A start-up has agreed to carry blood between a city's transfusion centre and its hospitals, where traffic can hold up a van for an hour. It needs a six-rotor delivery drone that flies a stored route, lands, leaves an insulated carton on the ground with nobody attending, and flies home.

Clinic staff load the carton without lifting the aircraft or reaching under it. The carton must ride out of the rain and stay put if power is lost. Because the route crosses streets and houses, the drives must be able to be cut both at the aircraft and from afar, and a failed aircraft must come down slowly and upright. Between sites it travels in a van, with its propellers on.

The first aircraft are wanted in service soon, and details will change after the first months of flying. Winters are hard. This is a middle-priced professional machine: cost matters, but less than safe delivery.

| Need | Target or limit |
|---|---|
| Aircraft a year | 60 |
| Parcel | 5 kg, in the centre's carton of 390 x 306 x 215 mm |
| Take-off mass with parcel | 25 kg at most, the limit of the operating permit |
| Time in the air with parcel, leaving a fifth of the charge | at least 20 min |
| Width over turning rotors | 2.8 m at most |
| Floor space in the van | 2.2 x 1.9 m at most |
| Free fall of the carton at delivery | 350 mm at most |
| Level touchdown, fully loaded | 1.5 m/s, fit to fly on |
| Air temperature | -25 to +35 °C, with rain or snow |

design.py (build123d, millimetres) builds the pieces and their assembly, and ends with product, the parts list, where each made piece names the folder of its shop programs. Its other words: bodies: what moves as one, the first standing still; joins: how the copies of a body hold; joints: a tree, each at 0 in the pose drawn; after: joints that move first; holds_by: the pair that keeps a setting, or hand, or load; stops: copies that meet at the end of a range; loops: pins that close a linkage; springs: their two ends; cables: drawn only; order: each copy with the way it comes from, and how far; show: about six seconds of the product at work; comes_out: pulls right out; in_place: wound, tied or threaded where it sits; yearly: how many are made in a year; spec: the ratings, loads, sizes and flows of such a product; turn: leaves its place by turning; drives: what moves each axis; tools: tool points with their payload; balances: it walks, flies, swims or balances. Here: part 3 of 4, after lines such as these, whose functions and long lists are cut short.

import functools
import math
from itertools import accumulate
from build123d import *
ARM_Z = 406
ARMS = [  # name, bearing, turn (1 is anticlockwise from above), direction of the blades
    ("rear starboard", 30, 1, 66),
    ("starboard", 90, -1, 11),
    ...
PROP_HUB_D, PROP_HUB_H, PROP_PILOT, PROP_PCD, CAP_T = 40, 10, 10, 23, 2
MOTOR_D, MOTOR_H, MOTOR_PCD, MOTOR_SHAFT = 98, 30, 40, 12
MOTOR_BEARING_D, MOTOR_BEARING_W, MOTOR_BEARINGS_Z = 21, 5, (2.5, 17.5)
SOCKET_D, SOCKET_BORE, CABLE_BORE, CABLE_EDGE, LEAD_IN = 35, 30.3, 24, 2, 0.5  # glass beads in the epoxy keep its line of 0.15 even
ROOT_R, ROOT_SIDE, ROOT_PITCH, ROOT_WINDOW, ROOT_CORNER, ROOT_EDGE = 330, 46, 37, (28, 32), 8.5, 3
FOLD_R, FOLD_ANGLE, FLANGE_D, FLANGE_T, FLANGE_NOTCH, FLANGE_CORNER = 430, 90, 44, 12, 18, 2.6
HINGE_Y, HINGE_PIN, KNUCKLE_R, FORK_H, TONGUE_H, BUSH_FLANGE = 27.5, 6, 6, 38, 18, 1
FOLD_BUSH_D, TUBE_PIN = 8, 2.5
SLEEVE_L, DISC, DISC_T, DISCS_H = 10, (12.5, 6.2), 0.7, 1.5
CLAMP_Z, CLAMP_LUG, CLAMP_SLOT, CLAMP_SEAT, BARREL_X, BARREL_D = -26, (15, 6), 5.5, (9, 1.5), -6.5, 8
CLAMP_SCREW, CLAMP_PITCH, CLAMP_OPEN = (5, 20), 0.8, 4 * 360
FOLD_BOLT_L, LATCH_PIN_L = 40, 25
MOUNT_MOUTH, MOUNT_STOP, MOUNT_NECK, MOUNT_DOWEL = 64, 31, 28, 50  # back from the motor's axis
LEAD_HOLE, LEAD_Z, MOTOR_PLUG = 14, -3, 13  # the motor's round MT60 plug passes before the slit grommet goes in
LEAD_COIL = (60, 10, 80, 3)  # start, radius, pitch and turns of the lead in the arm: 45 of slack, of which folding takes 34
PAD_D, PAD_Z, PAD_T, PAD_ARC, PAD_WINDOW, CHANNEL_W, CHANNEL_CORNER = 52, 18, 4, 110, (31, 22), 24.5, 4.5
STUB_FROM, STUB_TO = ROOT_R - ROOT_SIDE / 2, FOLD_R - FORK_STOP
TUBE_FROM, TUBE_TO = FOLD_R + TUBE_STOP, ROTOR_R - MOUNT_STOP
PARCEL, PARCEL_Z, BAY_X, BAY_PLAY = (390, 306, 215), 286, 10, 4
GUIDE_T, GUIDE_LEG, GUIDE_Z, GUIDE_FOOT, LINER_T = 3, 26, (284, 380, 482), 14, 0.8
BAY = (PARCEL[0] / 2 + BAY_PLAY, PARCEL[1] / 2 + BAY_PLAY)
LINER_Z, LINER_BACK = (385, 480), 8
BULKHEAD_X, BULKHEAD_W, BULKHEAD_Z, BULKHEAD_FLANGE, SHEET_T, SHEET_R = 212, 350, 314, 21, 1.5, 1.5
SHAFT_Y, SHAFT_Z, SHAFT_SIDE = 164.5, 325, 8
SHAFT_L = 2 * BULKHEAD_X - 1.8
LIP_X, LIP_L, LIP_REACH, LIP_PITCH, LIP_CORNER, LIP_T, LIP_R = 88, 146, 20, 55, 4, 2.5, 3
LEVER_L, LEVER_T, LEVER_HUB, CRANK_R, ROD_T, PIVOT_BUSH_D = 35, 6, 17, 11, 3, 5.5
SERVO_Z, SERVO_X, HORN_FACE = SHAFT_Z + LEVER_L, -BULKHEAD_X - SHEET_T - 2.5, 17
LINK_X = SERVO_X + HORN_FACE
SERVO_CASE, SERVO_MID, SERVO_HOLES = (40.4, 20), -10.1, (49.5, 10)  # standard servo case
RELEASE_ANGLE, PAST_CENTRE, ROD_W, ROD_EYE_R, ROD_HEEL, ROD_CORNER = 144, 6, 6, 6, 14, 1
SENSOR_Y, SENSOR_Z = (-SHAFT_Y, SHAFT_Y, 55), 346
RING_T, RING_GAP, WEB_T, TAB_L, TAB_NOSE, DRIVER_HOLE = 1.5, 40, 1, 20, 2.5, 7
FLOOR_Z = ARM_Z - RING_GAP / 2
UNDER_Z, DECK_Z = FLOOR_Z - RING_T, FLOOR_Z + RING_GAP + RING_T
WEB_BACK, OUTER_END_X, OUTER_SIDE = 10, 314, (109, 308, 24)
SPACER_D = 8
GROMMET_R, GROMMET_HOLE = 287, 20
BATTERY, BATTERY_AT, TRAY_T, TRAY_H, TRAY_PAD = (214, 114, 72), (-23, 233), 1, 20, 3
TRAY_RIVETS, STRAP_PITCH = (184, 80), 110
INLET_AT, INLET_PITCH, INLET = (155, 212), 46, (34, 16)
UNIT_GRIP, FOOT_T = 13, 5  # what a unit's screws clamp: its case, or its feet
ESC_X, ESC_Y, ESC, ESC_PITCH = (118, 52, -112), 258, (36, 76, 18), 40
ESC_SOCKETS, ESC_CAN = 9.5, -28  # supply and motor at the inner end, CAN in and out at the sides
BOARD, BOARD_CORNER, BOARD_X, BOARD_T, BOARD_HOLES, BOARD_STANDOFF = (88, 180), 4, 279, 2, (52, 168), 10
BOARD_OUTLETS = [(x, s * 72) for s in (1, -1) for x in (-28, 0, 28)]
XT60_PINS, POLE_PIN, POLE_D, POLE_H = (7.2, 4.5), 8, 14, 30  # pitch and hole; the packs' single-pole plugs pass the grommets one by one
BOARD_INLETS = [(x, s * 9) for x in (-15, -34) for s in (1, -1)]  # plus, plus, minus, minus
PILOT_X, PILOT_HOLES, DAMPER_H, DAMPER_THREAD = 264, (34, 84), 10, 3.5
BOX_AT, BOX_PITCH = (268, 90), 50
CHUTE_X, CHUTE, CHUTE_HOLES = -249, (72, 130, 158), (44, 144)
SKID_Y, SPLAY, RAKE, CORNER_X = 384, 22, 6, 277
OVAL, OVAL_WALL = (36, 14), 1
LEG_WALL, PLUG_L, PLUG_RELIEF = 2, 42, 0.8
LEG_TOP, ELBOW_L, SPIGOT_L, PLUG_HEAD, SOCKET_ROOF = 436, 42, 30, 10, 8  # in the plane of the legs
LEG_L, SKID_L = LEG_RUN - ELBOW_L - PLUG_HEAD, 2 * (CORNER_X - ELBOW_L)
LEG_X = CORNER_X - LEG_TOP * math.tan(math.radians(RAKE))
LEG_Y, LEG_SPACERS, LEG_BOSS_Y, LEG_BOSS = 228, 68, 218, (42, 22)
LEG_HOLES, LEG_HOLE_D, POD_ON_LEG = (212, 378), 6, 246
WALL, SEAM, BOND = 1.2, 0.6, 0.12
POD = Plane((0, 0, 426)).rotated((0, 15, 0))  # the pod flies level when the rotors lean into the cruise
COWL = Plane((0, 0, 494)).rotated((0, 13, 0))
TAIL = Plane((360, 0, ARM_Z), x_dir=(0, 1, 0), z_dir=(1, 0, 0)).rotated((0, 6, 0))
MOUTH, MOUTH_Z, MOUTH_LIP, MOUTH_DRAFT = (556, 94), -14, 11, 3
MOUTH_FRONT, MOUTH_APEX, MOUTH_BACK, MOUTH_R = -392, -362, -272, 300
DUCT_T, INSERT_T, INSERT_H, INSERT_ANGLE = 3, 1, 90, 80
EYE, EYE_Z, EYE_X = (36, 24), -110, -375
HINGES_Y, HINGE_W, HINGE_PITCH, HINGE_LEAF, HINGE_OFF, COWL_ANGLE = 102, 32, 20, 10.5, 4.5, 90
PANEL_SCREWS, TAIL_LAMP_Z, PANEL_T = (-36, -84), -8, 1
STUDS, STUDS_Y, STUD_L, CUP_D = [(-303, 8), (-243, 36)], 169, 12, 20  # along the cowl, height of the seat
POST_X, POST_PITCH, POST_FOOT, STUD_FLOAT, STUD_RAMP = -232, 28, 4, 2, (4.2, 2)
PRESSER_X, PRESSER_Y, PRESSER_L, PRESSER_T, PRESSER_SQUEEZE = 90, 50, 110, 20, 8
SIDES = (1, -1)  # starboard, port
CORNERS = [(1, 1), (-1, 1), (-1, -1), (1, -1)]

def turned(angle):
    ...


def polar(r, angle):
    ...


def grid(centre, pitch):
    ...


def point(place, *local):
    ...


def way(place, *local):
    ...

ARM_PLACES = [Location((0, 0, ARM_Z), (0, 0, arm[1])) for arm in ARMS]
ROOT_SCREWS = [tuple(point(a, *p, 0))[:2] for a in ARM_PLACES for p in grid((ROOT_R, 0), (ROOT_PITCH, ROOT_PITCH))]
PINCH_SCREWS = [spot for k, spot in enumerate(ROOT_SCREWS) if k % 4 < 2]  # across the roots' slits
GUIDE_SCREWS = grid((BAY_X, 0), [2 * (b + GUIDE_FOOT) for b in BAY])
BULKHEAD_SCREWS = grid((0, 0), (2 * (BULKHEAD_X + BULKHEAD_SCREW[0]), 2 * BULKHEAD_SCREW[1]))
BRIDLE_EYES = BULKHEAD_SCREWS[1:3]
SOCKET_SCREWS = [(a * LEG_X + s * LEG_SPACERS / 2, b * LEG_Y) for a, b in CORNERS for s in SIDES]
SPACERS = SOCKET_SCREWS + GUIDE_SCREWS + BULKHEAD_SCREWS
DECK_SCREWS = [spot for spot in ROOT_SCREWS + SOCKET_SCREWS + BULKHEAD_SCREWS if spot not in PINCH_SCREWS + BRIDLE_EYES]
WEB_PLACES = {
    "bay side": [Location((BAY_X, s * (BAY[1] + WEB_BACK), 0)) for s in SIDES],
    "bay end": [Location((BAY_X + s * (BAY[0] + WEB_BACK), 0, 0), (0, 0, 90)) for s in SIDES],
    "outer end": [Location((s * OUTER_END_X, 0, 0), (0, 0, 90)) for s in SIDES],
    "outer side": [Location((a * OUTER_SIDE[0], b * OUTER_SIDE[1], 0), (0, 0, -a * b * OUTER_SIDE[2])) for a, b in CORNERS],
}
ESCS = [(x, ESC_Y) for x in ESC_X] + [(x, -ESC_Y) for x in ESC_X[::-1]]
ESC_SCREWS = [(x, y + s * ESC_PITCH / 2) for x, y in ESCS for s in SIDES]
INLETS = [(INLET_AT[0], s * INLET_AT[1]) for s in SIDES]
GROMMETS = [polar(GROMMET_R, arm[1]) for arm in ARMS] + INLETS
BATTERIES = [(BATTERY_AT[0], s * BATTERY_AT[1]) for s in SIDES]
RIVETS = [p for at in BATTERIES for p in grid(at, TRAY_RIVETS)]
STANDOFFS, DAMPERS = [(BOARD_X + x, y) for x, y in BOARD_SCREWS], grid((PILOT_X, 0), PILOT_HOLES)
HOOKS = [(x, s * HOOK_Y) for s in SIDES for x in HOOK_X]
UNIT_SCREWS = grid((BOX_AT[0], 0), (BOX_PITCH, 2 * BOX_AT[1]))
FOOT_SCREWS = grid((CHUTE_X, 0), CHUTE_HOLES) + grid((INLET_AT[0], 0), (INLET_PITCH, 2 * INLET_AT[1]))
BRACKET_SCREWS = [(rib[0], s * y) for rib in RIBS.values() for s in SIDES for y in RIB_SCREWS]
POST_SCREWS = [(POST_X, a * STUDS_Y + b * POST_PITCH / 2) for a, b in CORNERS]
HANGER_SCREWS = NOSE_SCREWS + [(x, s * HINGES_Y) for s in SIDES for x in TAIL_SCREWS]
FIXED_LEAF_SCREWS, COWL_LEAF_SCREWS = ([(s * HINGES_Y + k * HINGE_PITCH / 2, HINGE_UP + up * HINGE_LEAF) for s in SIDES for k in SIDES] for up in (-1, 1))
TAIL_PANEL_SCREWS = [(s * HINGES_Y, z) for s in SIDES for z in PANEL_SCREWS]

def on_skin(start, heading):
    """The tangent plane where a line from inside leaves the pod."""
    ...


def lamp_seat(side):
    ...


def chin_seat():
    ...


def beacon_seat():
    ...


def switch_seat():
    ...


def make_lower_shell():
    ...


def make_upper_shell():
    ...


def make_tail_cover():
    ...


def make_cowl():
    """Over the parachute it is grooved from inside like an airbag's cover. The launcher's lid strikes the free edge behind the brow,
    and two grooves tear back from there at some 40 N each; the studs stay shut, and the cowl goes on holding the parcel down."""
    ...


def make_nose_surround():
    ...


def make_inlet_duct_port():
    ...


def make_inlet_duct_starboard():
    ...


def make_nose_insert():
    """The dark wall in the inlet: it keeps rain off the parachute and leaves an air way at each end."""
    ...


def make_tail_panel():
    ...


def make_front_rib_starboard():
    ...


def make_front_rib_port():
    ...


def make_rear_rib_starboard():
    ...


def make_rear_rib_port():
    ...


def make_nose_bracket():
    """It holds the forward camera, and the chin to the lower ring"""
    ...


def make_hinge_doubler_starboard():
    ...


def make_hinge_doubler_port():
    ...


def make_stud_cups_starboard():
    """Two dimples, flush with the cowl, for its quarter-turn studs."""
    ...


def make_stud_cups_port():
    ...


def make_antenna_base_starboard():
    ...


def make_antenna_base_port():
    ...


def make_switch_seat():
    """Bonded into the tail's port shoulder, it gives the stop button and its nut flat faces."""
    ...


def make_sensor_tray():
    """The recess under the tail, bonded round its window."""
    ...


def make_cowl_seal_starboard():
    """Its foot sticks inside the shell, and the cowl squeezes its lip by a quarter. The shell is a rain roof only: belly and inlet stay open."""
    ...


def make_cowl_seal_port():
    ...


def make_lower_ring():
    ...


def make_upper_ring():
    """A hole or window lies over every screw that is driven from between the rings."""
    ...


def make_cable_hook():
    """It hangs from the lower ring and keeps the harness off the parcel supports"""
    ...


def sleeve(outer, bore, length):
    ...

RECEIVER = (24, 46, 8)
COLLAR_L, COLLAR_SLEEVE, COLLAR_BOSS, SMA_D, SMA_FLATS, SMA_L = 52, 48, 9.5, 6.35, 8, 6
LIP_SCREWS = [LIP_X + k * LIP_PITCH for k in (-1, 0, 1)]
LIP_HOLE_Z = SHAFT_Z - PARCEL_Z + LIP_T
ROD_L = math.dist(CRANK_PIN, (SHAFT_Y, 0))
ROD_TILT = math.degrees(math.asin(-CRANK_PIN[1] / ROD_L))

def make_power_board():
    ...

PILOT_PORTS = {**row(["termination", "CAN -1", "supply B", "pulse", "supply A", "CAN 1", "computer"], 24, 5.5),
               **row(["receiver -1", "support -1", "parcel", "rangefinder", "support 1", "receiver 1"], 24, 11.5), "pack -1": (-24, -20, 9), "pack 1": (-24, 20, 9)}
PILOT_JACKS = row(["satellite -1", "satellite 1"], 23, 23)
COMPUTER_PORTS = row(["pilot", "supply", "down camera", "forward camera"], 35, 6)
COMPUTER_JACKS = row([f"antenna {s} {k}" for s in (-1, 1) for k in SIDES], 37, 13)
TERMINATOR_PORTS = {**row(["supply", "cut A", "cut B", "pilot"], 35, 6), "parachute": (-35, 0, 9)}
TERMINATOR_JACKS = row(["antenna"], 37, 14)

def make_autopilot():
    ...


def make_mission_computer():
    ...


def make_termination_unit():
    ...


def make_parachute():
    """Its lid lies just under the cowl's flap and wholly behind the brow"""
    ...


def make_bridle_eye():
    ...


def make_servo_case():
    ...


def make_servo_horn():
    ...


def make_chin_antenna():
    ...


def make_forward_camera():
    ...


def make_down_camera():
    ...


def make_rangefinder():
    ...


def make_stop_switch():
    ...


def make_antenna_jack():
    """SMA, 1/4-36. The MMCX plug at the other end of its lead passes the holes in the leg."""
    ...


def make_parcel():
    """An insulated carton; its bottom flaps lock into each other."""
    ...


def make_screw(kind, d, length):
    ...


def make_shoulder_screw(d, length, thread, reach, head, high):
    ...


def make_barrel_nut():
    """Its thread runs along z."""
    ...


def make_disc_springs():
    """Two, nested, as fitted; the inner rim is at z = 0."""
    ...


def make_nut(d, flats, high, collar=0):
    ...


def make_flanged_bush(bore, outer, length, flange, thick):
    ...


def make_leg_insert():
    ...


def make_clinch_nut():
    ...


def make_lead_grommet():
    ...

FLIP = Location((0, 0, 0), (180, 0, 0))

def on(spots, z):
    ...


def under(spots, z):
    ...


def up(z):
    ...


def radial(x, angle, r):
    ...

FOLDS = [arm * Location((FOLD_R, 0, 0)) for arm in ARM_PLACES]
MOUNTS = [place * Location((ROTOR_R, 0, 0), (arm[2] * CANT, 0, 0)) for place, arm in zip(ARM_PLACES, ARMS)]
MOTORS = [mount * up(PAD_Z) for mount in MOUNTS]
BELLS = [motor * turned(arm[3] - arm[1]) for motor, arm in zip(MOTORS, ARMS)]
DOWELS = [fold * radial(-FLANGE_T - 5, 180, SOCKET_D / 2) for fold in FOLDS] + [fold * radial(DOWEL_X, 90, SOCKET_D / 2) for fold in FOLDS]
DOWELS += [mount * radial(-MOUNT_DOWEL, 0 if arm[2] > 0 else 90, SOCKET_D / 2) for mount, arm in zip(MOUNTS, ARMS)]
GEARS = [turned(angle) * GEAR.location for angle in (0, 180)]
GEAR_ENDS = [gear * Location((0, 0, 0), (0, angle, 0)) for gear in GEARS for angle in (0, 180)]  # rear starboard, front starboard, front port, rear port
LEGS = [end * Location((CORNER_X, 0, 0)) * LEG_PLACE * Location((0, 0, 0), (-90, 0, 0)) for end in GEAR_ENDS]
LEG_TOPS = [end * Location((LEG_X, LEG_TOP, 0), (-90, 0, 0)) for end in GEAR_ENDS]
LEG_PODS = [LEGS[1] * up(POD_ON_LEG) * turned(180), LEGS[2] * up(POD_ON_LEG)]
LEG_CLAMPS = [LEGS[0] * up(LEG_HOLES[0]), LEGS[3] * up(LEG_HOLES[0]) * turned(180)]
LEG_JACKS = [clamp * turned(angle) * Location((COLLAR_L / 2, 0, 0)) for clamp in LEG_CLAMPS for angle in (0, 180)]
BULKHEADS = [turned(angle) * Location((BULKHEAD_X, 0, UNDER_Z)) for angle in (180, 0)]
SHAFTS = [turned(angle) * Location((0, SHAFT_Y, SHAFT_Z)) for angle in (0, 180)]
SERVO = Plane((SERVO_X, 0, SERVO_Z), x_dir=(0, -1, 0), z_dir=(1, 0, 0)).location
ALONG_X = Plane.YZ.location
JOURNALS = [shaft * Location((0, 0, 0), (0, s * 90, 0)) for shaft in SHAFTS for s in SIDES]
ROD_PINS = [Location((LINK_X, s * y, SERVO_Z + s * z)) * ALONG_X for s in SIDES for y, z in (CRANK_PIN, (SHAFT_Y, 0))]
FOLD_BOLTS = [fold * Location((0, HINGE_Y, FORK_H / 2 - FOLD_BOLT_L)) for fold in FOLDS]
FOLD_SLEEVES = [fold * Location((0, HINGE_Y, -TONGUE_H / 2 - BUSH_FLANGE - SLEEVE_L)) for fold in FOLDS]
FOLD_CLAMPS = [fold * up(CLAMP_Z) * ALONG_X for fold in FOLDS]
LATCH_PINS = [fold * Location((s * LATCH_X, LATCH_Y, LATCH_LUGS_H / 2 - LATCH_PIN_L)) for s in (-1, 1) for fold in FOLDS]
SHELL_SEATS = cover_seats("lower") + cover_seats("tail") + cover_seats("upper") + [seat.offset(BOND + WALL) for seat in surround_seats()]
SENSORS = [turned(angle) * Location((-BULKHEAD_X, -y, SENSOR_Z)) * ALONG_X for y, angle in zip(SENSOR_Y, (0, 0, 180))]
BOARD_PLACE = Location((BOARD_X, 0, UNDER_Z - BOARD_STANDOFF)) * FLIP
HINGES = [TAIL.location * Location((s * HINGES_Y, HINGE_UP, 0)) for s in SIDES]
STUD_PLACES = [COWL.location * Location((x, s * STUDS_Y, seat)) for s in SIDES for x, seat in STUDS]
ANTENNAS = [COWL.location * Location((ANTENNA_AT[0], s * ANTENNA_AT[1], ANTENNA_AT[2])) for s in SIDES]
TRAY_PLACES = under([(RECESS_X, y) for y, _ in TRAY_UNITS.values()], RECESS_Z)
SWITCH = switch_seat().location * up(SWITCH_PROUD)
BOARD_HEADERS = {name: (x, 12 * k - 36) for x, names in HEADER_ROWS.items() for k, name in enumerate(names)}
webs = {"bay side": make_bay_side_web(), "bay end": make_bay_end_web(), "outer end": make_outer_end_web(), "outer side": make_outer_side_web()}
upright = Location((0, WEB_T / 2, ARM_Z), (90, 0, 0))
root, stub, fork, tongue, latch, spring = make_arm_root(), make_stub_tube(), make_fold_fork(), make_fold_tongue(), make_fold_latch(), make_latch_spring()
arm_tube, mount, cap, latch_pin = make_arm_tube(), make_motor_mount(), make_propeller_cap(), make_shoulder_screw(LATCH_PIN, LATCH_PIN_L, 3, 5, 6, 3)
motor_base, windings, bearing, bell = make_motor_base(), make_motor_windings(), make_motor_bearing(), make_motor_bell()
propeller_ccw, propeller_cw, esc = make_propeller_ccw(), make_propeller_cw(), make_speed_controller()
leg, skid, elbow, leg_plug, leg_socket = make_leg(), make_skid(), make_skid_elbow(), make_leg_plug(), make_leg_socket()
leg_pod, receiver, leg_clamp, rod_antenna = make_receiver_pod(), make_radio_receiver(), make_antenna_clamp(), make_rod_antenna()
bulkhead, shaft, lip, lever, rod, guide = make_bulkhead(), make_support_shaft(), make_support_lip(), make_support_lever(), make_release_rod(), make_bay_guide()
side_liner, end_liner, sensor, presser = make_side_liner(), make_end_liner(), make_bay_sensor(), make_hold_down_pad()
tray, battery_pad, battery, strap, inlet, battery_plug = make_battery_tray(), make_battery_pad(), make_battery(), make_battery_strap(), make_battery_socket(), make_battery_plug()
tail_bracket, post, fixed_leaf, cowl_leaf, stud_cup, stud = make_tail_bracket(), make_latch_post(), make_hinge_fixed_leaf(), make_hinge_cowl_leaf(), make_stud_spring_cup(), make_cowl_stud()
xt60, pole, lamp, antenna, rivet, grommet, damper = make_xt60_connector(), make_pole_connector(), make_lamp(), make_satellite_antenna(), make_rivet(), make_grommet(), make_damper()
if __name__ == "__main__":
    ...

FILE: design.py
    clinch, hook, lead_grommet, eye, jack = make_clinch_nut(), make_cable_hook(), make_lead_grommet(), make_bridle_eye(), make_antenna_jack()
    barrel, discs, fold_sleeve = make_barrel_nut(), make_disc_springs(), sleeve(FOLD_BUSH_D - 0.03, HINGE_PIN, SLEEVE_L)
    m3 = {length: make_screw("ISO7380", 3, length) for length in (4, 5, 6, 8, 10, 12, 16)}
    m4 = {length: make_screw("ISO7380", 4, length) for length in (8, 12, 30)}

    cap_screw = {size: make_screw("ISO4762", *size) for size in ((TUBE_PIN, 4), (3, 8), (3, 18), (4, 10), (5, 16), CLAMP_SCREW)}
    tapping, pivot_screw, hinge_bolt = make_screw("TAPPING", 2.9, 9.5), make_shoulder_screw(4, 4, 3, 4, 7, 3), make_shoulder_screw(HINGE_PIN, FOLD_BOLT_L, 5, 9.5, 10, 4.5)
    hinge_bush, pivot_bush = make_flanged_bush(HINGE_PIN, FOLD_BUSH_D, 8, 12, BUSH_FLANGE), make_flanged_bush(4, PIVOT_BUSH_D, 3, 9.5, 0.75)
    spacer, standoff, washer, insert = sleeve(SPACER_D, 4, RING_GAP), sleeve(6, 3, BOARD_STANDOFF), sleeve(15, 5.3, 1), make_leg_insert()
    nut = {3: make_nut(3, 5.5, 2.4, 4), 5: make_nut(5, 8, 4.7, 6.2), 8: make_nut(8, 13, 4), 16: make_nut(16, 19, 3), 22: make_nut(22, 26, 3)}

    assembly = Compound(children=[
        up(UNDER_Z) * make_lower_ring(),  # Lower ring-1
        up(DECK_Z - RING_T) * make_upper_ring(),  # Upper ring-1
        *[place * upright * webs["bay side"] for place in WEB_PLACES["bay side"]],  # Bay side web
        *[place * upright * webs["bay end"] for place in WEB_PLACES["bay end"]],  # Bay end web
        *[place * upright * webs["outer end"] for place in WEB_PLACES["outer end"]],  # Outer end web
        *[place * upright * webs["outer side"] for place in WEB_PLACES["outer side"]],  # Outer side web
        *[place * spacer for place in on(SPACERS, FLOOR_Z)],  # Frame spacer
        *[place * m4[8] for place in under(ROOT_SCREWS + SOCKET_SCREWS + GUIDE_SCREWS, UNDER_Z) + on(DECK_SCREWS, DECK_Z)],  # Frame screw
        *[place * m4[30] for place in on(PINCH_SCREWS, DECK_Z)],  # Pinch screw
        *[place * eye for place in on(BRIDLE_EYES, DECK_Z)],  # Bridle eye
        *[place * m4[12] for place in under(BULKHEAD_SCREWS, UNDER_Z - SHEET_T) + on(GUIDE_SCREWS, DECK_Z + GUIDE_T)],  # Bay screw
        *[place * grommet for place in on(GROMMETS, FLOOR_Z)],  # Grommet
        *[place * Location((ROOT_R, 0, 0)) * root for place in ARM_PLACES],  # Arm root
        *[place * Location((STUB_FROM, 0, 0)) * stub for place in ARM_PLACES],  # Stub tube
        *[place * radial(ROOT_R + ROOT_PITCH / 2, 0, DECK_Z - ARM_Z) * cap_screw[3, 8] for place in ARM_PLACES],  # Root pin screw
        *[place * fork for place in FOLDS],  # Fold fork
        *[place * tongue for place in FOLDS],  # Fold tongue
        *[place * Location((0, HINGE_Y, 0), (angle, 0, 0)) * up(TONGUE_H / 2) * hinge_bush for place in FOLDS for angle in (0, 180)],  # Fold bush
        *[place * hinge_bolt for place in FOLD_BOLTS],  # Fold bolt
        *[place * fold_sleeve for place in FOLD_SLEEVES],  # Fold sleeve
        *[place * discs for place in FOLD_SLEEVES],  # Fold disc springs
        *[place * up(-DISCS_H - 1) * washer for place in FOLD_SLEEVES],  # Fold washer
        *[place * up(-DISCS_H - 1) * FLIP * nut[5] for place in FOLD_SLEEVES],  # Fold nut
        *[place * up(BARREL_X) * barrel for place in FOLD_CLAMPS],  # Barrel nut
        *[place * up(FLANGE_T - CLAMP_SEAT[1]) * cap_screw[CLAMP_SCREW] for place in FOLD_CLAMPS],  # Clamp screw
        *[place * latch for place in FOLDS],  # Fold latch
        *[place * latch_pin for place in LATCH_PINS],  # Latch pin
        *[place * FLIP * nut[3] for place in LATCH_PINS],  # Latch nut
        *[place * spring for place in DOWELS[6:12]],  # Latch spring
        *[place * cap_screw[TUBE_PIN, 4] for place in DOWELS],  # Tube pin screw
        *[place * Location((TUBE_FROM, 0, 0)) * arm_tube for place in ARM_PLACES],  # Arm tube
        *[place * mount for place in MOUNTS],  # Motor mount
        *[place * Location((-MOUNT_NECK, 0, LEAD_Z)) * ALONG_X * lead_grommet for place in MOUNTS],  # Lead grommet
        *[place * motor_base for place in MOTORS],  # Motor base
        *[place * windings for place in MOTORS],  # Motor windings
        *[place * up(z) * bearing for place in MOTORS for z in MOTOR_BEARINGS_Z],  # Motor bearing
        *[place * bell for place in BELLS],  # Motor bell
        *[place * Location((*polar(MOTOR_PCD / 2, 90 * k), -PAD_T)) * FLIP * cap_screw[4, 10] for place in MOTORS for k in range(4)],  # Motor screw
        *[place * up(MOTOR_H) * propeller_ccw for place in BELLS[0::2]],  # Propeller CCW
        *[place * up(MOTOR_H) * propeller_cw for place in BELLS[1::2]],  # Propeller CW
        *[place * up(MOTOR_H + PROP_HUB_H) * cap for place in BELLS],  # Propeller cap
        *[place * Location((*polar(PROP_PCD / 2, 90 * k), MOTOR_H + PROP_HUB_H + CAP_T)) * cap_screw[3, 18] for place in BELLS for k in range(4)],  # Propeller screw
        *[Location((x, y, UNDER_Z), (0, 180, 0) if y > 0 else (180, 0, 0)) * esc for x, y in ESCS],  # Speed controller
        *[place * m3[16] for place in under(ESC_SCREWS, UNDER_Z - UNIT_GRIP)],  # Controller screw
        *[Location((x, y, UNDER_Z), (0, 0, 0 if y > 0 else 180)) * hook for x, y in HOOKS],  # Cable hook
        *[Location((a * LEG_X, b * LEG_Y, FLOOR_Z), (0, 0, 90 - 90 * b)) * leg_socket for a, b in CORNERS],  # Leg socket
        *[place * up(ELBOW_L) * leg for place in LEGS],  # Leg
        *[place * Location((LEG_X, LEG_TOP, 0)) * leg_plug for place in GEAR_ENDS],  # Leg plug
        *[place * insert for place in LEG_TOPS],  # Leg insert
        *[place * up(SOCKET_ROOF) * cap_screw[5, 16] for place in LEG_TOPS],  # Leg screw
        *[place * Location((CORNER_X, 0, 0)) * elbow for place in GEAR_ENDS],  # Skid elbow
        *[place * ALONG_X * up(-SKID_L / 2) * skid for place in GEARS],  # Skid
        *[place * leg_pod for place in LEG_PODS],  # Receiver pod
        *[place * radial(0, 90, 15) * receiver for place in LEG_PODS],  # Radio receiver
        *[place * leg_clamp for place in LEG_CLAMPS],  # Antenna clamp
        *[place * up(-COLLAR_SLEEVE) * radial(0, 90, OVAL[1] / 2 + COLLAR_BOSS) * tapping for place in LEG_CLAMPS],  # Sleeve screw
        *[place * ALONG_X * jack for place in LEG_JACKS],  # Antenna jack
        *[place * Location((1, 0, 0)) * rod_antenna for place in LEG_JACKS],  # Rod antenna
        *[place * bulkhead for place in BULKHEADS],  # Bulkhead
        *[place * shaft for place in SHAFTS],  # Support shaft
        *[place * Plane((LIP_X, -SHAFT_SIDE / 2, -LIP_HOLE_Z), x_dir=(0, -1, 0), z_dir=(0, 0, -1)).location * lip for place in SHAFTS],  # Support lip
        *[place * radial(x, 90, SHAFT_SIDE / 2 + LIP_T) * m3[8] for place in SHAFTS for x in LIP_SCREWS],  # Lip screw
        *[Location((LINK_X - LEVER_T, s * SHAFT_Y, SHAFT_Z)) * ALONG_X * lever for s in SIDES],  # Support lever
        *[Location((LINK_X - LEVER_T / 2, s * SHAFT_Y, SHAFT_Z)) * radial(0, -90, 8.5) * m3[12] for s in SIDES],  # Lever screw
        *[pin * turned(ROD_TILT + angle) * Location((ROD_L / 2, 0, 0.85)) * rod for angle, pin in zip((0, 180), ROD_PINS[0::2])],  # Release rod
        *[place * FLIP * pivot_bush for place in [p * up(BULKHEAD_X) for p in JOURNALS] + [p * up(0.85) for p in ROD_PINS]],  # Pivot bush
        *[place * pivot_screw for place in [p * up(SHAFT_L / 2) for p in JOURNALS] + ROD_PINS],  # Pivot screw
        SERVO * make_servo_case(),  # Servo case-1
        SERVO * turned(-PAST_CENTRE) * make_servo_horn(),  # Servo horn-1
        *[SERVO * place * m3[10] for place in under(grid((SERVO_MID, 0), SERVO_HOLES), 0)],  # Servo screw
        *[SERVO * place * turned(90) * nut[3] for place in on(grid((SERVO_MID, 0), SERVO_HOLES), 2.5 + SHEET_T)],  # Servo nut
        *[place * sensor for place in SENSORS],  # Bay sensor
        *[place * up(-SHEET_T) * FLIP * nut[8] for place in SENSORS],  # Sensor nut
        *[Location((BAY_X + a * BAY[0], b * BAY[1], 0), (0, 0, 90 * k)) * guide for k, (a, b) in enumerate(CORNERS)],  # Bay guide
        *[Location((BAY_X, 0, sum(LINER_Z) / 2), (0, 0, angle)) * ALONG_X * up(BAY[1] + GUIDE_T) * side_liner for angle in (90, 270)],  # Side liner
        *[Location((BAY_X, 0, sum(LINER_Z) / 2), (0, 0, angle)) * ALONG_X * up(BAY[0] + GUIDE_T) * end_liner for angle in (0, 180)],  # End liner
        Location((BAY_X, 0, PARCEL_Z)) * make_parcel(),  # Parcel-1
        *[place * tray for place in on(BATTERIES, DECK_Z)],  # Battery tray
        *[place * rivet for place in on(RIVETS, DECK_Z + TRAY_T)],  # Tray rivet
        *[place * battery_pad for place in on(BATTERIES, DECK_Z + TRAY_T)],  # Battery pad
        *[place * battery for place in on(BATTERIES, DECK_Z + TRAY_T + TRAY_PAD)],  # Battery
        *[place * Location((s * STRAP_PITCH / 2, 0, 0)) * strap for place in on(BATTERIES, DECK_Z) for s in SIDES],  # Battery strap
        *[place * inlet for place in on(INLETS, DECK_Z)],  # Battery socket
        *[place * battery_plug for place in on(INLETS, DECK_Z)],  # Battery plug
        BOARD_PLACE * make_power_board(),  # Power board-1
        *[place * standoff for place in under(STANDOFFS, UNDER_Z)],  # Board standoff
        *[place * m3[6] for place in on(STANDOFFS, FLOOR_Z) + under(STANDOFFS, UNDER_Z - BOARD_STANDOFF - BOARD_T)],  # Board screw
        *[BOARD_PLACE * place * xt60 for place in on(BOARD_OUTLETS, BOARD_T)],  # XT60 connector
        *[BOARD_PLACE * place * pole for place in on(BOARD_INLETS, BOARD_T)],  # Pole connector
        *[place * damper for place in on(DAMPERS, DECK_Z)],  # Damper
        Location((PILOT_X, 0, DECK_Z + DAMPER_H)) * make_autopilot(),  # Autopilot-1
        *[place * m3[5] for place in on(DAMPERS, DECK_Z + DAMPER_H + 2)],  # Autopilot screw
        Location((*BOX_AT, DECK_Z)) * make_mission_computer(),  # Mission computer-1
        Location((BOX_AT[0], -BOX_AT[1], DECK_Z)) * make_termination_unit(),  # Termination unit-1
        Location((CHUTE_X, 0, DECK_Z)) * make_parachute(),  # Parachute-1
        *[place * m3[4] for place in under(DAMPERS, DECK_Z - RING_T)],  # Damper screw
        *[place * m3[16] for place in on(UNIT_SCREWS, DECK_Z + UNIT_GRIP)],  # Unit screw
        *[place * m3[8] for place in on(FOOT_SCREWS, DECK_Z + FOOT_T)],  # Foot screw
        make_front_rib_starboard(),  # Front rib starboard-1
        make_front_rib_port(),  # Front rib port-1
        make_rear_rib_starboard(),  # Rear rib starboard-1
        make_rear_rib_port(),  # Rear rib port-1
        make_nose_bracket(),  # Nose bracket-1
        *[Location((0, s * HINGES_Y, 0)) * tail_bracket for s in SIDES],  # Tail bracket
        *[Location((0, s * STUDS_Y, 0)) * post for s in SIDES],  # Latch post
        *[place * clinch for place in under(POST_SCREWS + UNIT_SCREWS + FOOT_SCREWS, DECK_Z - RING_T) + on(ESC_SCREWS, FLOOR_Z)],  # Clinch nut
        *[place * m3[8] for place in on(POST_SCREWS, DECK_Z + POST_FOOT)],  # Post screw
        *[place * tapping for place in under(BRACKET_SCREWS, DECK_Z - RING_T) + on(HANGER_SCREWS + HOOKS, FLOOR_Z)],  # Bracket screw
        POD.location * make_lower_shell(),  # Lower shell-1
        POD.location * make_upper_shell(),  # Upper shell-1
        POD.location * make_tail_cover(),  # Tail cover-1
        POD.location * make_nose_surround(),  # Nose surround-1
        *[seat.location * tapping for seat in SHELL_SEATS],  # Shell screw
        POD.location * make_inlet_duct_starboard(),  # Inlet duct starboard-1
        POD.location * make_inlet_duct_port(),  # Inlet duct port-1
        POD.location * Location((MOUTH_APEX + MOUTH_R, 0, MOUTH_Z), (0, 0, 180 - INSERT_ANGLE / 2)) * make_nose_insert(),  # Nose insert-1
        POD.location * Plane((EYE_X, 0, EYE_Z), x_dir=(0, 1, 0), z_dir=(-1, 0, 0)).location * make_forward_camera(),  # Forward camera-1
        chin_seat().location * up(BOND) * make_chin_antenna(),  # Chin antenna-1
        lamp_seat(-1).location * up(BOND) * lamp,  # Port lamp-1
        lamp_seat(1).location * up(BOND) * lamp,  # Starboard lamp-1
        *[place * lamp for place in (TAIL.location * Location((0, TAIL_LAMP_Z, PANEL_T)), beacon_seat().location * up(BOND))],  # White lamp
        TAIL.location * make_tail_panel(),  # Tail panel-1
        *[TAIL.location * place * tapping for place in on(TAIL_PANEL_SCREWS, PANEL_T) + on(FIXED_LEAF_SCREWS + COWL_LEAF_SCREWS, 2)],  # Tail screw
        make_sensor_tray(),  # Sensor tray-1
        TRAY_PLACES[0] * make_down_camera(),  # Down camera-1
        TRAY_PLACES[1] * make_rangefinder(),  # Rangefinder-1
        switch_seat().location * make_switch_seat(),  # Switch seat-1
        SWITCH * make_stop_switch(),  # Stop switch-1
        *[place * FLIP * up(2) * nut[22] for place in TRAY_PLACES],  # Camera nut
        switch_seat().location * FLIP * up(6) * nut[16],  # Switch nut-1
        COWL.location * make_cowl_seal_starboard(),  # Cowl seal starboard-1
        COWL.location * make_cowl_seal_port(),  # Cowl seal port-1
        COWL.location * make_cowl(),  # Cowl-1
        *[place * fixed_leaf for place in HINGES],  # Hinge fixed leaf
        *[place * cowl_leaf for place in HINGES],  # Hinge cowl leaf
        make_hinge_doubler_starboard(),  # Hinge doubler starboard-1
        make_hinge_doubler_port(),  # Hinge doubler port-1
        COWL.location * make_stud_cups_starboard(),  # Stud cups starboard-1
        COWL.location * make_stud_cups_port(),  # Stud cups port-1
        *[place * stud_cup for place in STUD_PLACES],  # Stud spring cup
        *[place * stud for place in STUD_PLACES],  # Cowl stud
        COWL.location * make_antenna_base_starboard(),  # Antenna base starboard-1
        COWL.location * make_antenna_base_port(),  # Antenna base port-1
        *[place * antenna for place in ANTENNAS],  # Satellite antenna
        *[place * Location((s * 10, 0, -3)) * FLIP * m3[8] for place in ANTENNAS for s in SIDES],  # Antenna screw
        *[Location((0, s * PRESSER_Y + PRESSER_T / 2, 0), (90, 0, 0)) * presser for s in SIDES],  # Hold-down pad
    ])


# ---------------------------------------------------------------- product

UP, DOWN, AFT, FORE = [0, 0, 1], [0, 0, -1], [1, 0, 0], [-1, 0, 0]
HANDS = ("starboard", "port")
MOTOR = "brushless outrunner motor 98 x 30, 100 KV, 44 V, 50 A peak, 2200 W"
SERVO_NAME = "hobby servo standard 65 g, digital, 270 deg, 3.2 N m, with aluminium double horn"
HINGE_NAME = "torque hinge 32 x 30, 1.5 N m"
STUD_NAME = "quarter-turn fastener 5 mm, slotted stud with spring cup and detent"


def some(name, *numbers):
    return [f"{name}-{n}" for n in numbers]


def run(name, last, first=1):
    return some(name, *range(first, last + 1))


def made(material, finish, *names):
    return {name: {"folder": name.lower().replace(" ", "_").replace("-", "_"), "material": material, "finish": finish} for name in names}


def unit(name, material, finish, grams, *threads, **more):
    return {"bought": name, "material": material, "finish": finish, "grams": grams, **({"threads": [t for group in threads for t in group]} if threads else {}), **more}


def thread(d, start, end, spots=((0, 0),), male=False):
    return [{"male": male, "d": d, "pitch": {3: 0.5, 4: 0.7, 5: 0.8, SMA_D: 0.706}.get(d, 1), "from": [*p, start], "to": [*p, end]} for p in spots]


def put(copies, coming=None, travel=30):
    return {"put": [copies] if isinstance(copies, str) else copies, **({"from": list(coming), "travel": travel} if coming is not None else {})}


def group(name, coming, travel, *steps):
    return [{"group": name, "steps": list(steps)}, put(f"@{name}", coming, travel)]


def hinge(name, on_body, moves, at, axis, **more):
    return {"name": name, "type": "hinge", "on": on_body, "moves": moves, "at": list(at), "axis": list(axis), **more}


def propeller(n):
    return f"Propeller {'CCW' if n % 2 else 'CW'}-{(n + 1) // 2}"


def cable(d, colour, *path):
    """Through the corners of path, bent to a little over three diameters. A name in path is the body of the points after it."""
    body, spots = "frame", []
    for item in path:
        if isinstance(item, str):
            body = item
        else:
            spots.append((body, Vector(item)))
    legs = [b[1] - a[1] for a, b in zip(spots, spots[1:])]
    through = [(*spots[0], legs[0])]
    for (body, corner), a, b in zip(spots[1:], legs, legs[1:]):
        back = max(3.05 * d * math.tan(math.radians(a.get_angle(b)) / 2), 2)
        through += [(body, corner - a.normalized() * back, a), (body, corner + b.normalized() * back, b)]
    through.append((*spots[-1], legs[-1]))
    through = [p for p, after in zip(through, through[1:]) if (after[1] - p[1]).length > 3] + through[-1:]
    return {"d": d, "finish": f"{colour} rubber", "through": [[body, list(at), list(heading.normalized())] for body, at, heading in through]}

def harness():
    socket_y, socket_z = ESC_Y - ESC[1] / 2 - 6, UNDER_Z - 8
    pilot = lambda name: Vector(PILOT_X, 0, DECK_Z + DAMPER_H) + {**PILOT_PORTS, **PILOT_JACKS}[name]
    computer = lambda name: Vector(*BOX_AT, DECK_Z) + {**COMPUTER_PORTS, **COMPUTER_JACKS}[name]
    terminator = lambda name: Vector(BOX_AT[0], -BOX_AT[1], DECK_Z) + {**TERMINATOR_PORTS, **TERMINATOR_JACKS}[name]
    drop = lambda at, x, z: [at, (x, at.Y, at.Z), (x, at.Y, z)]  # over the rings' rear edge into the tail
    header = lambda name, z: [point(BOARD_PLACE, *BOARD_HEADERS[name], BOARD_T), Vector(BOARD_X + BOARD_HEADERS[name][0], -BOARD_HEADERS[name][1], z)]
    stem = lambda place: [point(place, 0, 0, -24), point(place, 0, 0, BOND - 9)]
    cables = []
    for s, hand in zip(SIDES, HANDS):
        x, y = INLET_AT[0], s * INLET_AT[1]
        for k, colour in ((-1, "red"), (1, "black")):
            top, inlet = DECK_Z + TRAY_T + TRAY_PAD + BATTERY[2] - 18 + 3.5 * k, point(BOARD_PLACE, *BOARD_INLETS[k + 1 + (s > 0)], BOARD_T + POLE_H)
            cables.append(cable(6.5, colour, (BATTERY_AT[0] + BATTERY[0] / 2 + 5, y, top), (x + 7 * k, y, top), (x + 7 * k, y, DECK_Z + 28)))
            low = 310 + 3.5 * k
            cables.append(cable(6.5, colour, (x + 3.5 * k, y, DECK_Z - 8), (x + 3.5 * k, y, low), (inlet.X, y, low), (inlet.X, inlet.Y, low), inlet))
        at = pilot(f"pack {s}")
        cables.append(cable(2.5, "grey", (BATTERY_AT[0] + BATTERY[0] / 2 + 5, y + s * 5, top), (x, y + s * 5, top), (x, y + s * 5, DECK_Z + 28)))
        cables.append(cable(2.5, "grey", (x, y - s * INLET[1] / 2, DECK_Z + 8), (x, s * 186, DECK_Z + 8), (227, s * 186, at.Z), (227, at.Y, at.Z), at))
        can = lambda x, end: [(x + end * (ESC[0] / 2 + out), s * (ESC_Y + ESC_CAN), UNDER_Z - 4) for out in (2, 14)]
        cables.append(cable(2.5, "grey", *drop(pilot(f"CAN {s}"), 328, 352), (328, s * 181, 352), (176, s * 181, 352), (176, *can(0, 1)[0][1:]), can(ESC_X[0], 1)[0]))
        cables += [cable(2.5, "grey", can(a, -1)[0], can(b, 1)[0]) for a, b in zip(ESC_X, ESC_X[1:])]
        lamp = header(f"{hand} lamp", 337)
        cables.append(cable(2.5, "black", *lamp, (lamp[1].X, s * 181, 337), (-196, s * 181, 337), (-200, s * 298, 378), (-200, s * 298, 440), *stem(lamp_seat(s).location)))
        antenna, at = ANTENNAS[s < 0], pilot(f"satellite {s}")
        cables.append(cable(2.5, "black", at, (332, at.Y, at.Z), (348, s * 30, 416), "cowl", (350, s * 62, 422), (335, s * 70, 453), (250, s * 85, 505), (120, s * 120, 558),
                            point(antenna, 0, 0, -46), point(antenna, 0, 0, -8)))
        leg, pod_place = LEGS[1 if s > 0 else 2], LEG_PODS[s < 0]
        cables.append(cable(1.8, "black", *drop(pilot(f"receiver {s}"), 332, 349), (328, s * 185, 349), (-175, s * 185, 349), point(leg, -50, 0, LEG_HOLES[1]), point(leg, -8, 0, LEG_HOLES[1]),
                            point(leg, -8, 0, LEG_HOLES[0]), point(leg, -24, 0, LEG_HOLES[0]), point(pod_place, s * 24, -7, 0), point(pod_place, s * RECEIVER[0] / 2, -11, 0)))
        leg = LEGS[0 if s > 0 else 3]
        for k in SIDES:
            at, lane = computer(f"antenna {s} {k}"), 82 + 5 * s + 2 * k
            cables.append(cable(1.8, "black", *drop(at, 332, 425), (332, lane, 395), (326, lane, 344 + k), (326, s * 185, 344 + k), (180, s * 185, 344 + k), point(leg, -50, k, LEG_HOLES[1]),
                                point(leg, 4 * k, k, LEG_HOLES[1]), point(leg, 4 * k, 0, LEG_HOLES[0]), point(leg, k * (COLLAR_L / 2 - 10), 0, LEG_HOLES[0])))
        sensor = SENSORS[s < 0]
        cables.append(cable(2.5, "grey", *drop(pilot(f"support {s}"), 332, 341), (328, s * 181, 341), (-248, s * 183, 341), point(sensor, 0, 0, -36), point(sensor, 0, 0, -22)))
    start, radius, pitch, turns = LEAD_COIL
    for (name, bearing, *_), (x, y), fold, mount in zip(ARMS, ESCS, FOLDS, MOUNTS):
        s, rank, hole = math.copysign(1, y), ESC_X.index(x), polar(GROMMET_R, bearing)
        out = s * ESC_SOCKETS
        outlet = point(BOARD_PLACE, *BOARD_OUTLETS[rank + 3 * (s > 0)], BOARD_T + 24)
        lane = s * (184 + 8 * rank)
        cables.append(cable(7, "red", outlet, (outlet.X, outlet.Y, 326), (outlet.X, lane, 326), (x + 70, lane, 326), (x - out, s * 190, socket_z), (x - out, s * socket_y, socket_z)))
        cables.append(cable(7, "black", (x + out, s * socket_y, socket_z), (x + out, s * 190, socket_z), (hole[0], s * 190, 361), (*hole, 361), (*hole, ARM_Z),
                            point(fold, -105, 0, 0), point(fold, -25, 6, 0), f"{name} arm", point(fold, 25, 6, 0),
                            *[point(fold, start + pitch * k / 6, *polar(radius, 60 * k)) for k in range(6 * turns + 1)], point(mount, -70, 0, LEAD_Z), point(mount, 11.5, 0, LEAD_Z), point(mount, 11.5, 0, PAD_Z)))
    for name, at in (("pilot A", pilot("supply A")), ("pilot B", pilot("supply B")), ("pulse", pilot("pulse")), ("computer", computer("supply"))):
        cables.append(cable(2.5, "black", *drop(at, 328, 356), *header(name, 356)[::-1]))
    for name, at, y, z in (("termination", terminator("supply"), -64, 356), ("cut A", terminator("cut A"), -58, 353), ("cut B", terminator("cut B"), -52, 350)):
        cables.append(cable(2.5, "red", *drop(at, 328, 420), (328, y, 392), (328, y, z), *header(name, z)[::-1]))
    for name, k in (("stop A", 1), ("stop B", -1)):
        z = 333 + 1.5 * k
        cables.append(cable(2.5, "red", *header(name, z), (293, -60, z), (293, -215, z), point(SWITCH, 3 * k, 0, -36) - (0, 0, 25), point(SWITCH, 3 * k, 0, -36), point(SWITCH, 3 * k, 0, -22)))
    servo, servo_lead = header("servo", 332), point(SERVO, SERVO_MID + SERVO_CASE[0] / 2, 0, -22)
    camera, rangefinder = [point(place, 0, 0, -14) for place in TRAY_PLACES]
    nose = lambda s, at, x: [*drop(at, x, 420), (328, s * 90, 395), (328, s * 90, 346), (328, s * 189, 346), (-268, s * 189, 346), (-268, s * 70, 346), (-268, s * 70, ARM_Z), (-OUTER_END_X, s * 20, ARM_Z)]
    link = lambda a, b: cable(2.5, "blue", a, (318, a.Y, a.Z), (318, b.Y, b.Z), b)
    return cables + [
        cable(3, "orange", *servo, (servo[1].X, -180, 332), (servo_lead.X, -180, 334), (servo_lead.X, -60, SERVO_Z), servo_lead),
        cable(2.5, "black", *drop(computer("down camera"), 328, 330), (camera.X, camera.Y, 330), camera),
        cable(2.5, "grey", *drop(pilot("rangefinder"), 332, 324), (rangefinder.X, rangefinder.Y, 324), rangefinder),
        cable(2.5, "grey", *drop(pilot("parcel"), 332, SENSOR_Z), point(SENSORS[2], 0, 0, -60), point(SENSORS[2], 0, 0, -22)),
        cable(2.5, "black", *nose(1, computer("forward camera"), 328), point(POD.location, EYE_X + 58, 0, EYE_Z), point(POD.location, EYE_X + 46, 0, EYE_Z)),
        cable(1.8, "black", *nose(-1, terminator("antenna"), 332), *stem(chin_seat().location)),
        cable(2.5, "black", *header("tail lamp", 346), (338, 6, 346), (336, 0, 385), *stem(TAIL.location * Location((0, TAIL_LAMP_Z, PANEL_T - BOND)))),
        cable(2.5, "black", *header("beacon", 348), (337, -8, 348), (340, -20, 410), "cowl", (350, 0, 425), (338, 0, 455), (250, 0, 505), (140, 0, 550), *stem(beacon_seat().location)),
        link(pilot("computer"), computer("pilot")), link(pilot("termination"), terminator("pilot")),
        cable(2.5, "yellow", terminator("parachute"), (220, -BOX_AT[1], DECK_Z + 9), (220, -167, 442), (-201, -167, 442), (-201, -40, 442), (CHUTE_X + CHUTE[0] / 2, -40, 442)),
    ]


def bridle():
    """Four legs of flat 7 kN webbing meet a metre over the centre of mass, so that the aircraft comes down on its skids. Two go to the eyes beside the canister.
    Two are looped round the rear forks, outside the shell; they lie ahead of the latch posts and along the cowl's seam, out of which the canopy strips them"""
    legs, loop = [], SOCKET_D / 2 + 1
    for s, (x, y), fold in zip(SIDES, BRIDLE_EYES, (FOLDS[0], FOLDS[5])):
        rim = lambda along, out: (CHUTE_X + along, s * (CHUTE[1] / 2 + out), DECK_Z + CHUTE[2] - 16)
        seam = [on_skin(tuple(point(COWL.location, 0, 0, -2)), tuple(way(COWL.location, *polar(1, s * bearing), 0))).offset(-6).origin for bearing in range(156, 35, -8)]
        legs.append(cable(1.5, "black", rim(15, 0), rim(15, 12), (x, y - s * 12, DECK_Z + 13), (x, y + s * 3, DECK_Z + 13)))
        legs.append(cable(1.5, "black", rim(-15, 0), rim(-15, 12), *seam, point(fold, -42, s * loop, 0), *[point(fold, -23, *polar(loop + 0.4, 90 - 90 * s + 30 * k)) for k in range(12)]))
    return legs


def check_cords():
    """Taut at the end of the cowl's swing. Their eyes, under a bay screw and an antenna screw, are left undrawn"""
    x, y = GUIDE_SCREWS[0]
    return [{**cable(1.5, "black", (x, s * (y + 4), DECK_Z + 4), (x - 15, s * (y + 30), 445), (195, s * 275, 462), (101, s * 288, 480), "cowl", (110, s * 195, 500), (10, s * 200, 520),
                     point(antenna, 10, 0, -36), point(antenna, 10, 0, -5)), "finish": "stainless steel"} for s, antenna in zip(SIDES, ANTENNAS)]


def shell_screws(first, last):
    return [put(f"Shell screw-{n}", SHELL_SEATS[n - 1].z_dir, 15) for n in range(first, last + 1)]


def arm_steps(n):
    fold, mount = FOLDS[n - 1], MOUNTS[n - 1]
    out, aside, shaft = way(fold, 1, 0, 0), way(fold, 0, -1, 0), way(mount, 0, 0, 1)
    return [
        *group(f"stub {n}", out, 130, put(f"Fold fork-{n}"), put(f"Latch pin-{n}", UP, 40), put(f"Latch nut-{n}", DOWN), put(f"Stub tube-{n}", -out, 60), put(f"Tube pin screw-{n}", DOWN)),
        put(f"Root pin screw-{n}", UP, 10), put(some("Pinch screw", 2 * n - 1, 2 * n), UP, 32),
        *group(f"arm {n}", out, 40, put(f"Fold tongue-{n}"), put(f"Fold bush-{2 * n - 1}", UP), put(f"Fold bush-{2 * n}", DOWN), put(f"Arm tube-{n}", out, 50),
               put(f"Tube pin screw-{n + 6}", aside), put(f"Motor mount-{n}", out, 50), put(f"Tube pin screw-{n + 12}", way(DOWELS[n + 11], 0, 0, 1)), put(f"Lead grommet-{n}", out, 60),
               put([f"Motor base-{n}", f"Motor windings-{n}", f"Motor bell-{n}", *run("Motor bearing", 2 * n, 2 * n - 1)], shaft), put(run("Motor screw", 4 * n, 4 * n - 3), -shaft, 40)),
        put(f"Fold bolt-{n}", UP, 60), *[put(f"Fold {name}-{n}", DOWN) for name in ("sleeve", "disc springs", "washer", "nut")], put(f"Barrel nut-{n}", aside), put(f"Clamp screw-{n}", out),
        put(f"Latch spring-{n}", aside, 10), put(f"Fold latch-{n}", aside, 15), put(f"Latch pin-{n + 6}", UP, 40), put(f"Latch nut-{n + 6}", DOWN),
    ]


def gear_steps(k):
    """Each leg is bonded to its elbow first; the two then go onto the skid from its ends."""
    steps = [put(f"Skid-{k}")]
    for n in (2 * k - 1, 2 * k):
        along, across = way(LEGS[n - 1], 0, 0, 1), way(LEG_CLAMPS[k - 1], 1, 0, 0)
        if n in (2, 3):
            fittings = [put(f"Receiver pod-{k}", along, 260), put(f"Radio receiver-{k}", way(LEG_PODS[k - 1], 0, -1, 0))]
        else:
            fittings = [put(f"Antenna clamp-{k}", along, 260), put(f"Sleeve screw-{k}", way(LEG_CLAMPS[k - 1], 0, -1, 0)),
                        *[put(f"{name}-{2 * k - (s > 0)}", across * s) for name in ("Antenna jack", "Rod antenna") for s in SIDES]]
        steps += group(f"leg {n}", way(GEAR_ENDS[n - 1], 1, 0, 0), 40, put(f"Skid elbow-{n}"), put(f"Leg-{n}", along, 40), *fittings,
                       put(f"Leg plug-{n}", along, 40), put(f"Leg insert-{n}", way(LEG_TOPS[n - 1], 0, 0, 1)))
    return [*group(f"undercarriage {k}", way(GEARS[k - 1], 0, -1, 0), 180, *steps), put(some("Leg screw", 2 * k - 1, 2 * k), way(GEARS[k - 1], 0, 1, 0))]


def support_steps(k):
    s = SIDES[k - 1]
    return [*group(f"support {k}", DOWN, 60, put(f"Support shaft-{k}"), put(f"Support lip-{k}", [0, -s, 0]), put(run("Lip screw", 3 * k, 3 * k - 2), [0, -s, 0]),
                   put(f"Support lever-{k}", FORE), put(f"Lever screw-{k}", [0, 1, 0])),
            put(f"Pivot screw-{2 * k - 1}", [s, 0, 0]), put(f"Pivot screw-{2 * k}", [-s, 0, 0]),
            *group(f"rod {k}", AFT, 10, put(f"Release rod-{k}"), put(some("Pivot bush", 2 * k + 3, 2 * k + 4), FORE)), put(some("Pivot screw", 2 * k + 3, 2 * k + 4), AFT)]


def parked(k, spun=0):
    """The turn that lays a propeller across its arm."""
    name, bearing, turn, blades = ARMS[k % 6]
    return {f"{name} rotor": turn * spun + (bearing + 90 - blades) % 180}


def spin(degrees):
    return {f"{name} rotor": turn * degrees for name, _, turn, _ in ARMS}


NUMBERED = [(n + 1, arm[0]) for n, arm in enumerate(ARMS)]
WEBS = [copy for kind, places in WEB_PLACES.items() for copy in run(f"{kind.capitalize()} web", len(places))]
RIB_COPIES = [f"{end} rib {hand}-1" for end in ("Front", "Rear") for hand in HANDS]
STUDS_OPEN, STUDS_SHUT = ({f"stud {n}": angle for n in range(1, 5)} for angle in (90, 0))
BLACK, SHELL = "black anodised", "#2a2b2e plastic"

product = {
    "name": "Six-rotor medical delivery drone",
    "yearly": 60,
    "pieces": {
        **made("aluminium 7075-T6", BLACK, "Lower ring", "Upper ring", "Bay side web", "Bay end web", "Outer end web", "Outer side web", "Fold fork", "Fold tongue", "Fold latch"),
        **made("aluminium 6061-T6", BLACK, "Arm root", "Motor mount", "Propeller cap", "Support lever", "Release rod"),
        **made("aluminium 6063-T6", BLACK, "Skid"),
        **made("aluminium 5052-H32", BLACK, "Bulkhead", "Battery tray"),
        **made("aluminium 5052-H32", "clear anodised aluminium", "Support lip"),
        **made("aluminium 5052-H32", "#5d5e63 paint", "Tail panel"),
        **made("stainless steel 304", "stainless steel", "Latch spring"),
        **made("stainless steel 17-4PH", "stainless steel", "Support shaft"),
        **made("ASA", SHELL, "Lower shell", "Upper shell", "Tail cover", "Cowl"),
        **made("ASA", "#252528 plastic", "Nose surround"),
        **made("PC", "black plastic", "Nose insert", "Side liner", "End liner"),
        **made("PA12", "black plastic", "Leg socket", "Leg plug", "Skid elbow", "Receiver pod", "Antenna clamp", "Bay guide", "Nose bracket", "Tail bracket", "Latch post", "Sensor tray", "Switch seat", "Cable hook",
               *[f"{name} {hand}" for name in ("Front rib", "Rear rib", "Inlet duct", "Hinge doubler", "Stud cups", "Antenna base") for hand in HANDS]),
        **made("foam", "dark grey foam", "Hold-down pad", "Battery pad"),
        **made("FR4", "green", "Power board"),
        **{name: unit(f"roll-wrapped carbon tube 30 x 26 x {length:g}, lengthwise plies, 130 GPa, ground to 0.05, cut and drilled to order", "carbon fibre", "#232326 plastic", round(0.273 * length))
           for name, length in (("Stub tube", STUB_TO - STUB_FROM), ("Arm tube", TUBE_TO - TUBE_FROM))},
        "Leg": unit(f"roll-wrapped flat oval carbon tube 36 x 14 x {LEG_WALL} x {LEG_L:.0f}, 100 GPa, 500 MPa, cut, counterbored and drilled to order", "carbon fibre", "#232326 plastic", 94),
        "Motor base": unit(MOTOR, "aluminium", BLACK, 55, thread(4, 0, 7, [polar(MOTOR_PCD / 2, 90 * k) for k in range(4)])),
        "Motor windings": unit(MOTOR, "copper on silicon steel", "copper", 200),
        "Motor bearing": unit(MOTOR, "bearing steel", "steel", 6),
        "Motor bell": unit(MOTOR, "aluminium and steel", BLACK, 145, thread(3, MOTOR_H, MOTOR_H - 6.5, [polar(PROP_PCD / 2, 90 * k) for k in range(4)])),
        "Propeller CCW": unit("carbon propeller 30 x 10, blades bolted in the hub, anticlockwise", "carbon fibre", "#2a2a2d plastic", 100),
        "Propeller CW": unit("carbon propeller 30 x 10, blades bolted in the hub, clockwise", "carbon fibre", "#2a2a2d plastic", 100),
        "Speed controller": unit("brushless speed controller 12S, 60 A, 80 A peak, isolated CAN, potted", "aluminium", "grey anodised", 75),
        "Battery": unit("lithium battery pack 12S 44.4 V 13 Ah, 150 A, with protection board that reports its current by CAN, fuse, thermistor and 30 W heater with thermostat at 25 C", "lithium cells", "#27436e plastic", 2750),
        "Battery strap": unit("webbing strap 20 mm with cam buckle", "webbing", "black", 14, flexible=True),
        "Battery socket": unit("keyed battery panel socket, 10 mm poles, 180 A, with four signal pins", "nylon", "black plastic", 28),
        "Battery plug": unit("keyed anti-spark battery plug, 10 mm poles, 180 A, with four signal pins", "nylon", "black plastic", 28),
        "XT60 connector": unit("XT60 board socket with its plug, 60 A", "nylon", "yellow plastic", 7),
        "Pole connector": unit("8 mm board pin with its coded, latching single-pole plug, 200 A", "nylon", "orange plastic", 16),
        "Autopilot": unit("autopilot 5 V 3 W, three inertial units, two barometers, two satellite receivers", "aluminium", "orange plastic", 90),
        "Mission computer": unit("companion computer 12 V 10 W with LTE modem and remote ID", "aluminium", "grey anodised", 130),
        "Termination unit": unit("flight termination unit with its own cell, receiver and two relay contacts", "ABS", "red plastic", 60),
        "Parachute": unit("rescue parachute for 20 to 30 kg with 2 kN gas launcher and four-leg bridle", "nylon", "#b8442a plastic", 880),
        "Bridle eye": unit("eye bolt M4 x 10 with collar, A4, breaking load 4 kN", "stainless steel", "stainless steel", 7, thread(4, 0, -10, male=True)),
        "Servo case": unit(SERVO_NAME, "pa6, glass-filled", "black plastic", 63),
        "Servo horn": unit(SERVO_NAME, "aluminium", "red anodised", 5, thread(3, HORN_FACE, HORN_FACE - 4.5, [(s * CRANK_R, 0) for s in SIDES])),
        "Bay sensor": unit("optical proximity sensor M8x1, 5 V", "stainless steel", "stainless steel", 6, thread(8, 0, -22, male=True)),
        "Forward camera": unit("sealed camera 5 V 1 W, wide angle", "aluminium", "black plastic", 35),
        "Down camera": unit("sealed landing camera 5 V 1 W, M22x1 neck", "aluminium", "grey plastic", 40, thread(22, 0, -14, male=True)),
        "Rangefinder": unit("lidar rangefinder 5 V 0.6 W, M22x1 neck", "ABS", "black plastic", 22, thread(22, 0, -14, male=True)),
        "Stop switch": unit("latching stop button 16 mm, two poles, sealed, turn to release, 60 V 1 A", "stainless steel", "stainless steel", 18, thread(16, 0, -14, male=True)),
        "Satellite antenna": unit("helical GNSS antenna 34 x 41, SMA, brass inserts", "ABS", "#2c2c30 plastic", 25, thread(3, 0, 7, [(s * 10, 0) for s in SIDES])),
        "Rod antenna": unit("LTE rod antenna 135 mm, right-angle SMA", "TPE", "black plastic", 14, [{**thread(SMA_D, 0, 0)[0], "to": [SMA_L, 0, 0]}]),
        "Antenna jack": unit("SMA bulkhead jack on a lead with MMCX plug", "brass", "brass", 3, thread(SMA_D, 0, SMA_L + 1, male=True)),
        "Chin antenna": unit("dome antenna 920 MHz, 24 mm", "ABS", "light grey plastic", 9),
        "Radio receiver": unit("radio control receiver 2.4 GHz, 5 V", "ABS", "black plastic", 14),
        "Port lamp": unit("LED position lamp, red, 12 V 1 W", "PC", "red plastic", 6),
        "Starboard lamp": unit("LED position lamp, green, 12 V 1 W", "PC", "#14502c plastic", 6),
        "White lamp": unit("LED strobe lamp, white, 12 V 1 W", "PC", "white plastic", 6),
        "Hinge fixed leaf": unit(HINGE_NAME, "stainless steel", "stainless steel", 10),
        "Hinge cowl leaf": unit(HINGE_NAME, "stainless steel", "blackened steel", 8),
        "Stud spring cup": unit(STUD_NAME, "stainless steel", "stainless steel", 2),
        "Cowl stud": unit(STUD_NAME, "stainless steel", "stainless steel", 4),
        **{f"Cowl seal {hand}": unit("self-adhesive EPDM foam lip profile 14 x 3.5 on a stiff carrier", "foam", "black rubber", 8) for hand in HANDS},
        "Parcel": unit("insulated carton 390 x 306 x 215 with blood bags", "card", "#d9d2bf paint", 5000, prop=True),
        "Frame spacer": unit("aluminium round spacer M4 x 40, threaded, outside 8", "aluminium", "red anodised", 4.3, thread(4, 0, RING_GAP)),
        "Board standoff": unit("aluminium round spacer M3 x 10, threaded, outside 6", "aluminium", "plain aluminium", 0.6, thread(3, 0, BOARD_STANDOFF)),
        "Damper": unit("rubber buffer mount 10 x 10 M3, two tapped holes", "rubber", "black rubber", 2, thread(3, 0, DAMPER_THREAD), thread(3, DAMPER_H, DAMPER_H - DAMPER_THREAD)),
        "Grommet": unit("rubber grommet for a 20 mm hole, 20 x 15, 1.5 mm panel", "rubber", "black rubber", 1.9, flexible=True),
        "Lead grommet": unit("slit rubber grommet for a 14 mm hole, 14 x 8, 3 mm panel", "rubber", "black rubber", 1, flexible=True),
        "Fold bush": unit("flanged wrapped bronze bush 6 x 8 x 8, flange 12", "phosphor bronze", "bronze", 2),
        "Fold sleeve": unit("ground dowel sleeve 8 x 6 x 10", "stainless steel", "stainless steel", 1.7),
        "Fold disc springs": unit("two nested disc springs DIN 2093 A, 12.5 x 6.2 x 0.7, stainless, 1.7 high when free, 1200 N", "stainless spring steel", "stainless steel", 1),
        "Barrel nut": unit("self-locking barrel nut M5, 8 x 15, 17-4PH", "stainless steel 17-4PH", "stainless steel", 4.7, thread(CLAMP_SCREW[0], BARREL_D / 2, -BARREL_D / 2)),
        "Fold washer": unit("large washer ISO 7093 M5, 15 x 1, 300 HV", "stainless steel", "stainless steel", 1.2),
        "Pivot bush": unit("flanged plain bush 4 x 5.5 x 3, flange 9.5, plastic", "acetal (POM)", "grey plastic", 0.1),
        "Fold bolt": unit("shoulder screw 6 x 40, M5, ISO 7379, 12.9, zinc flake", "alloy steel 12.9", "zinc steel", 12.6, thread(5, -2, -9.5, male=True)),
        "Latch pin": unit("precision shoulder screw 4 x 25, M3 x 5, hardened 17-4PH", "stainless steel 17-4PH", "stainless steel", 3.3, thread(3, 0, -5, male=True)),
        "Pivot screw": unit("precision shoulder screw 4 x 4, M3 x 4, A2", "stainless steel", "stainless steel", 1.4, thread(3, 0, -4, male=True)),
        "Tray rivet": unit("blind rivet 3.2 x 6, dome, aluminium, grip 1.5 to 3.5", "aluminium", "aluminium", 0.3, set=True),
        "Leg insert": {"bought": "INSERT M5x10"},
        "Camera nut": unit("panel nut M22x1", "nylon", "black plastic", 1, thread(22, 0, 3)),
        "Switch nut": unit("panel nut M16x1", "nylon", "black plastic", 0.5, thread(16, 0, 3)),
        "Shell screw": {"bought": "TAPPING 2.9x9.5", "finish": "black stainless steel"},
        # Every screw in a metal thread without a nylon nut is set with medium threadlocker, and the clinch nuts are the hardened kind for 7075; neither has a word here
        **{name: {"bought": size, "finish": "stainless steel"} for size, names in {
            "ISO7380 M4x8": ["Frame screw"], "ISO7380 M4x12": ["Bay screw"], "ISO7380 M4x30": ["Pinch screw"],
            "ISO7380 M3x4": ["Damper screw"], "ISO7380 M3x5": ["Autopilot screw"], "ISO7380 M3x6": ["Board screw"], "ISO7380 M3x16": ["Controller screw", "Unit screw"],
            "ISO7380 M3x8": ["Lip screw", "Antenna screw", "Post screw", "Foot screw"], "ISO7380 M3x10": ["Servo screw"], "ISO7380 M3x12": ["Lever screw"],
            "ISO4762 M2.5x4": ["Tube pin screw"], "ISO4762 M3x8": ["Root pin screw"], "ISO4762 M3x18": ["Propeller screw"], "ISO4762 M4x10": ["Motor screw"], "ISO4762 M5x16": ["Leg screw"], "ISO4762 M5x20": ["Clamp screw"],
            "TAPPING 2.9x9.5": ["Bracket screw", "Tail screw", "Sleeve screw"],
            "CLINCH M3": ["Clinch nut"], "ISO7040 M5": ["Fold nut"], "ISO10511 M3": ["Servo nut", "Latch nut"], "ISO4035 M8x1": ["Sensor nut"]}.items() for name in names},
    },
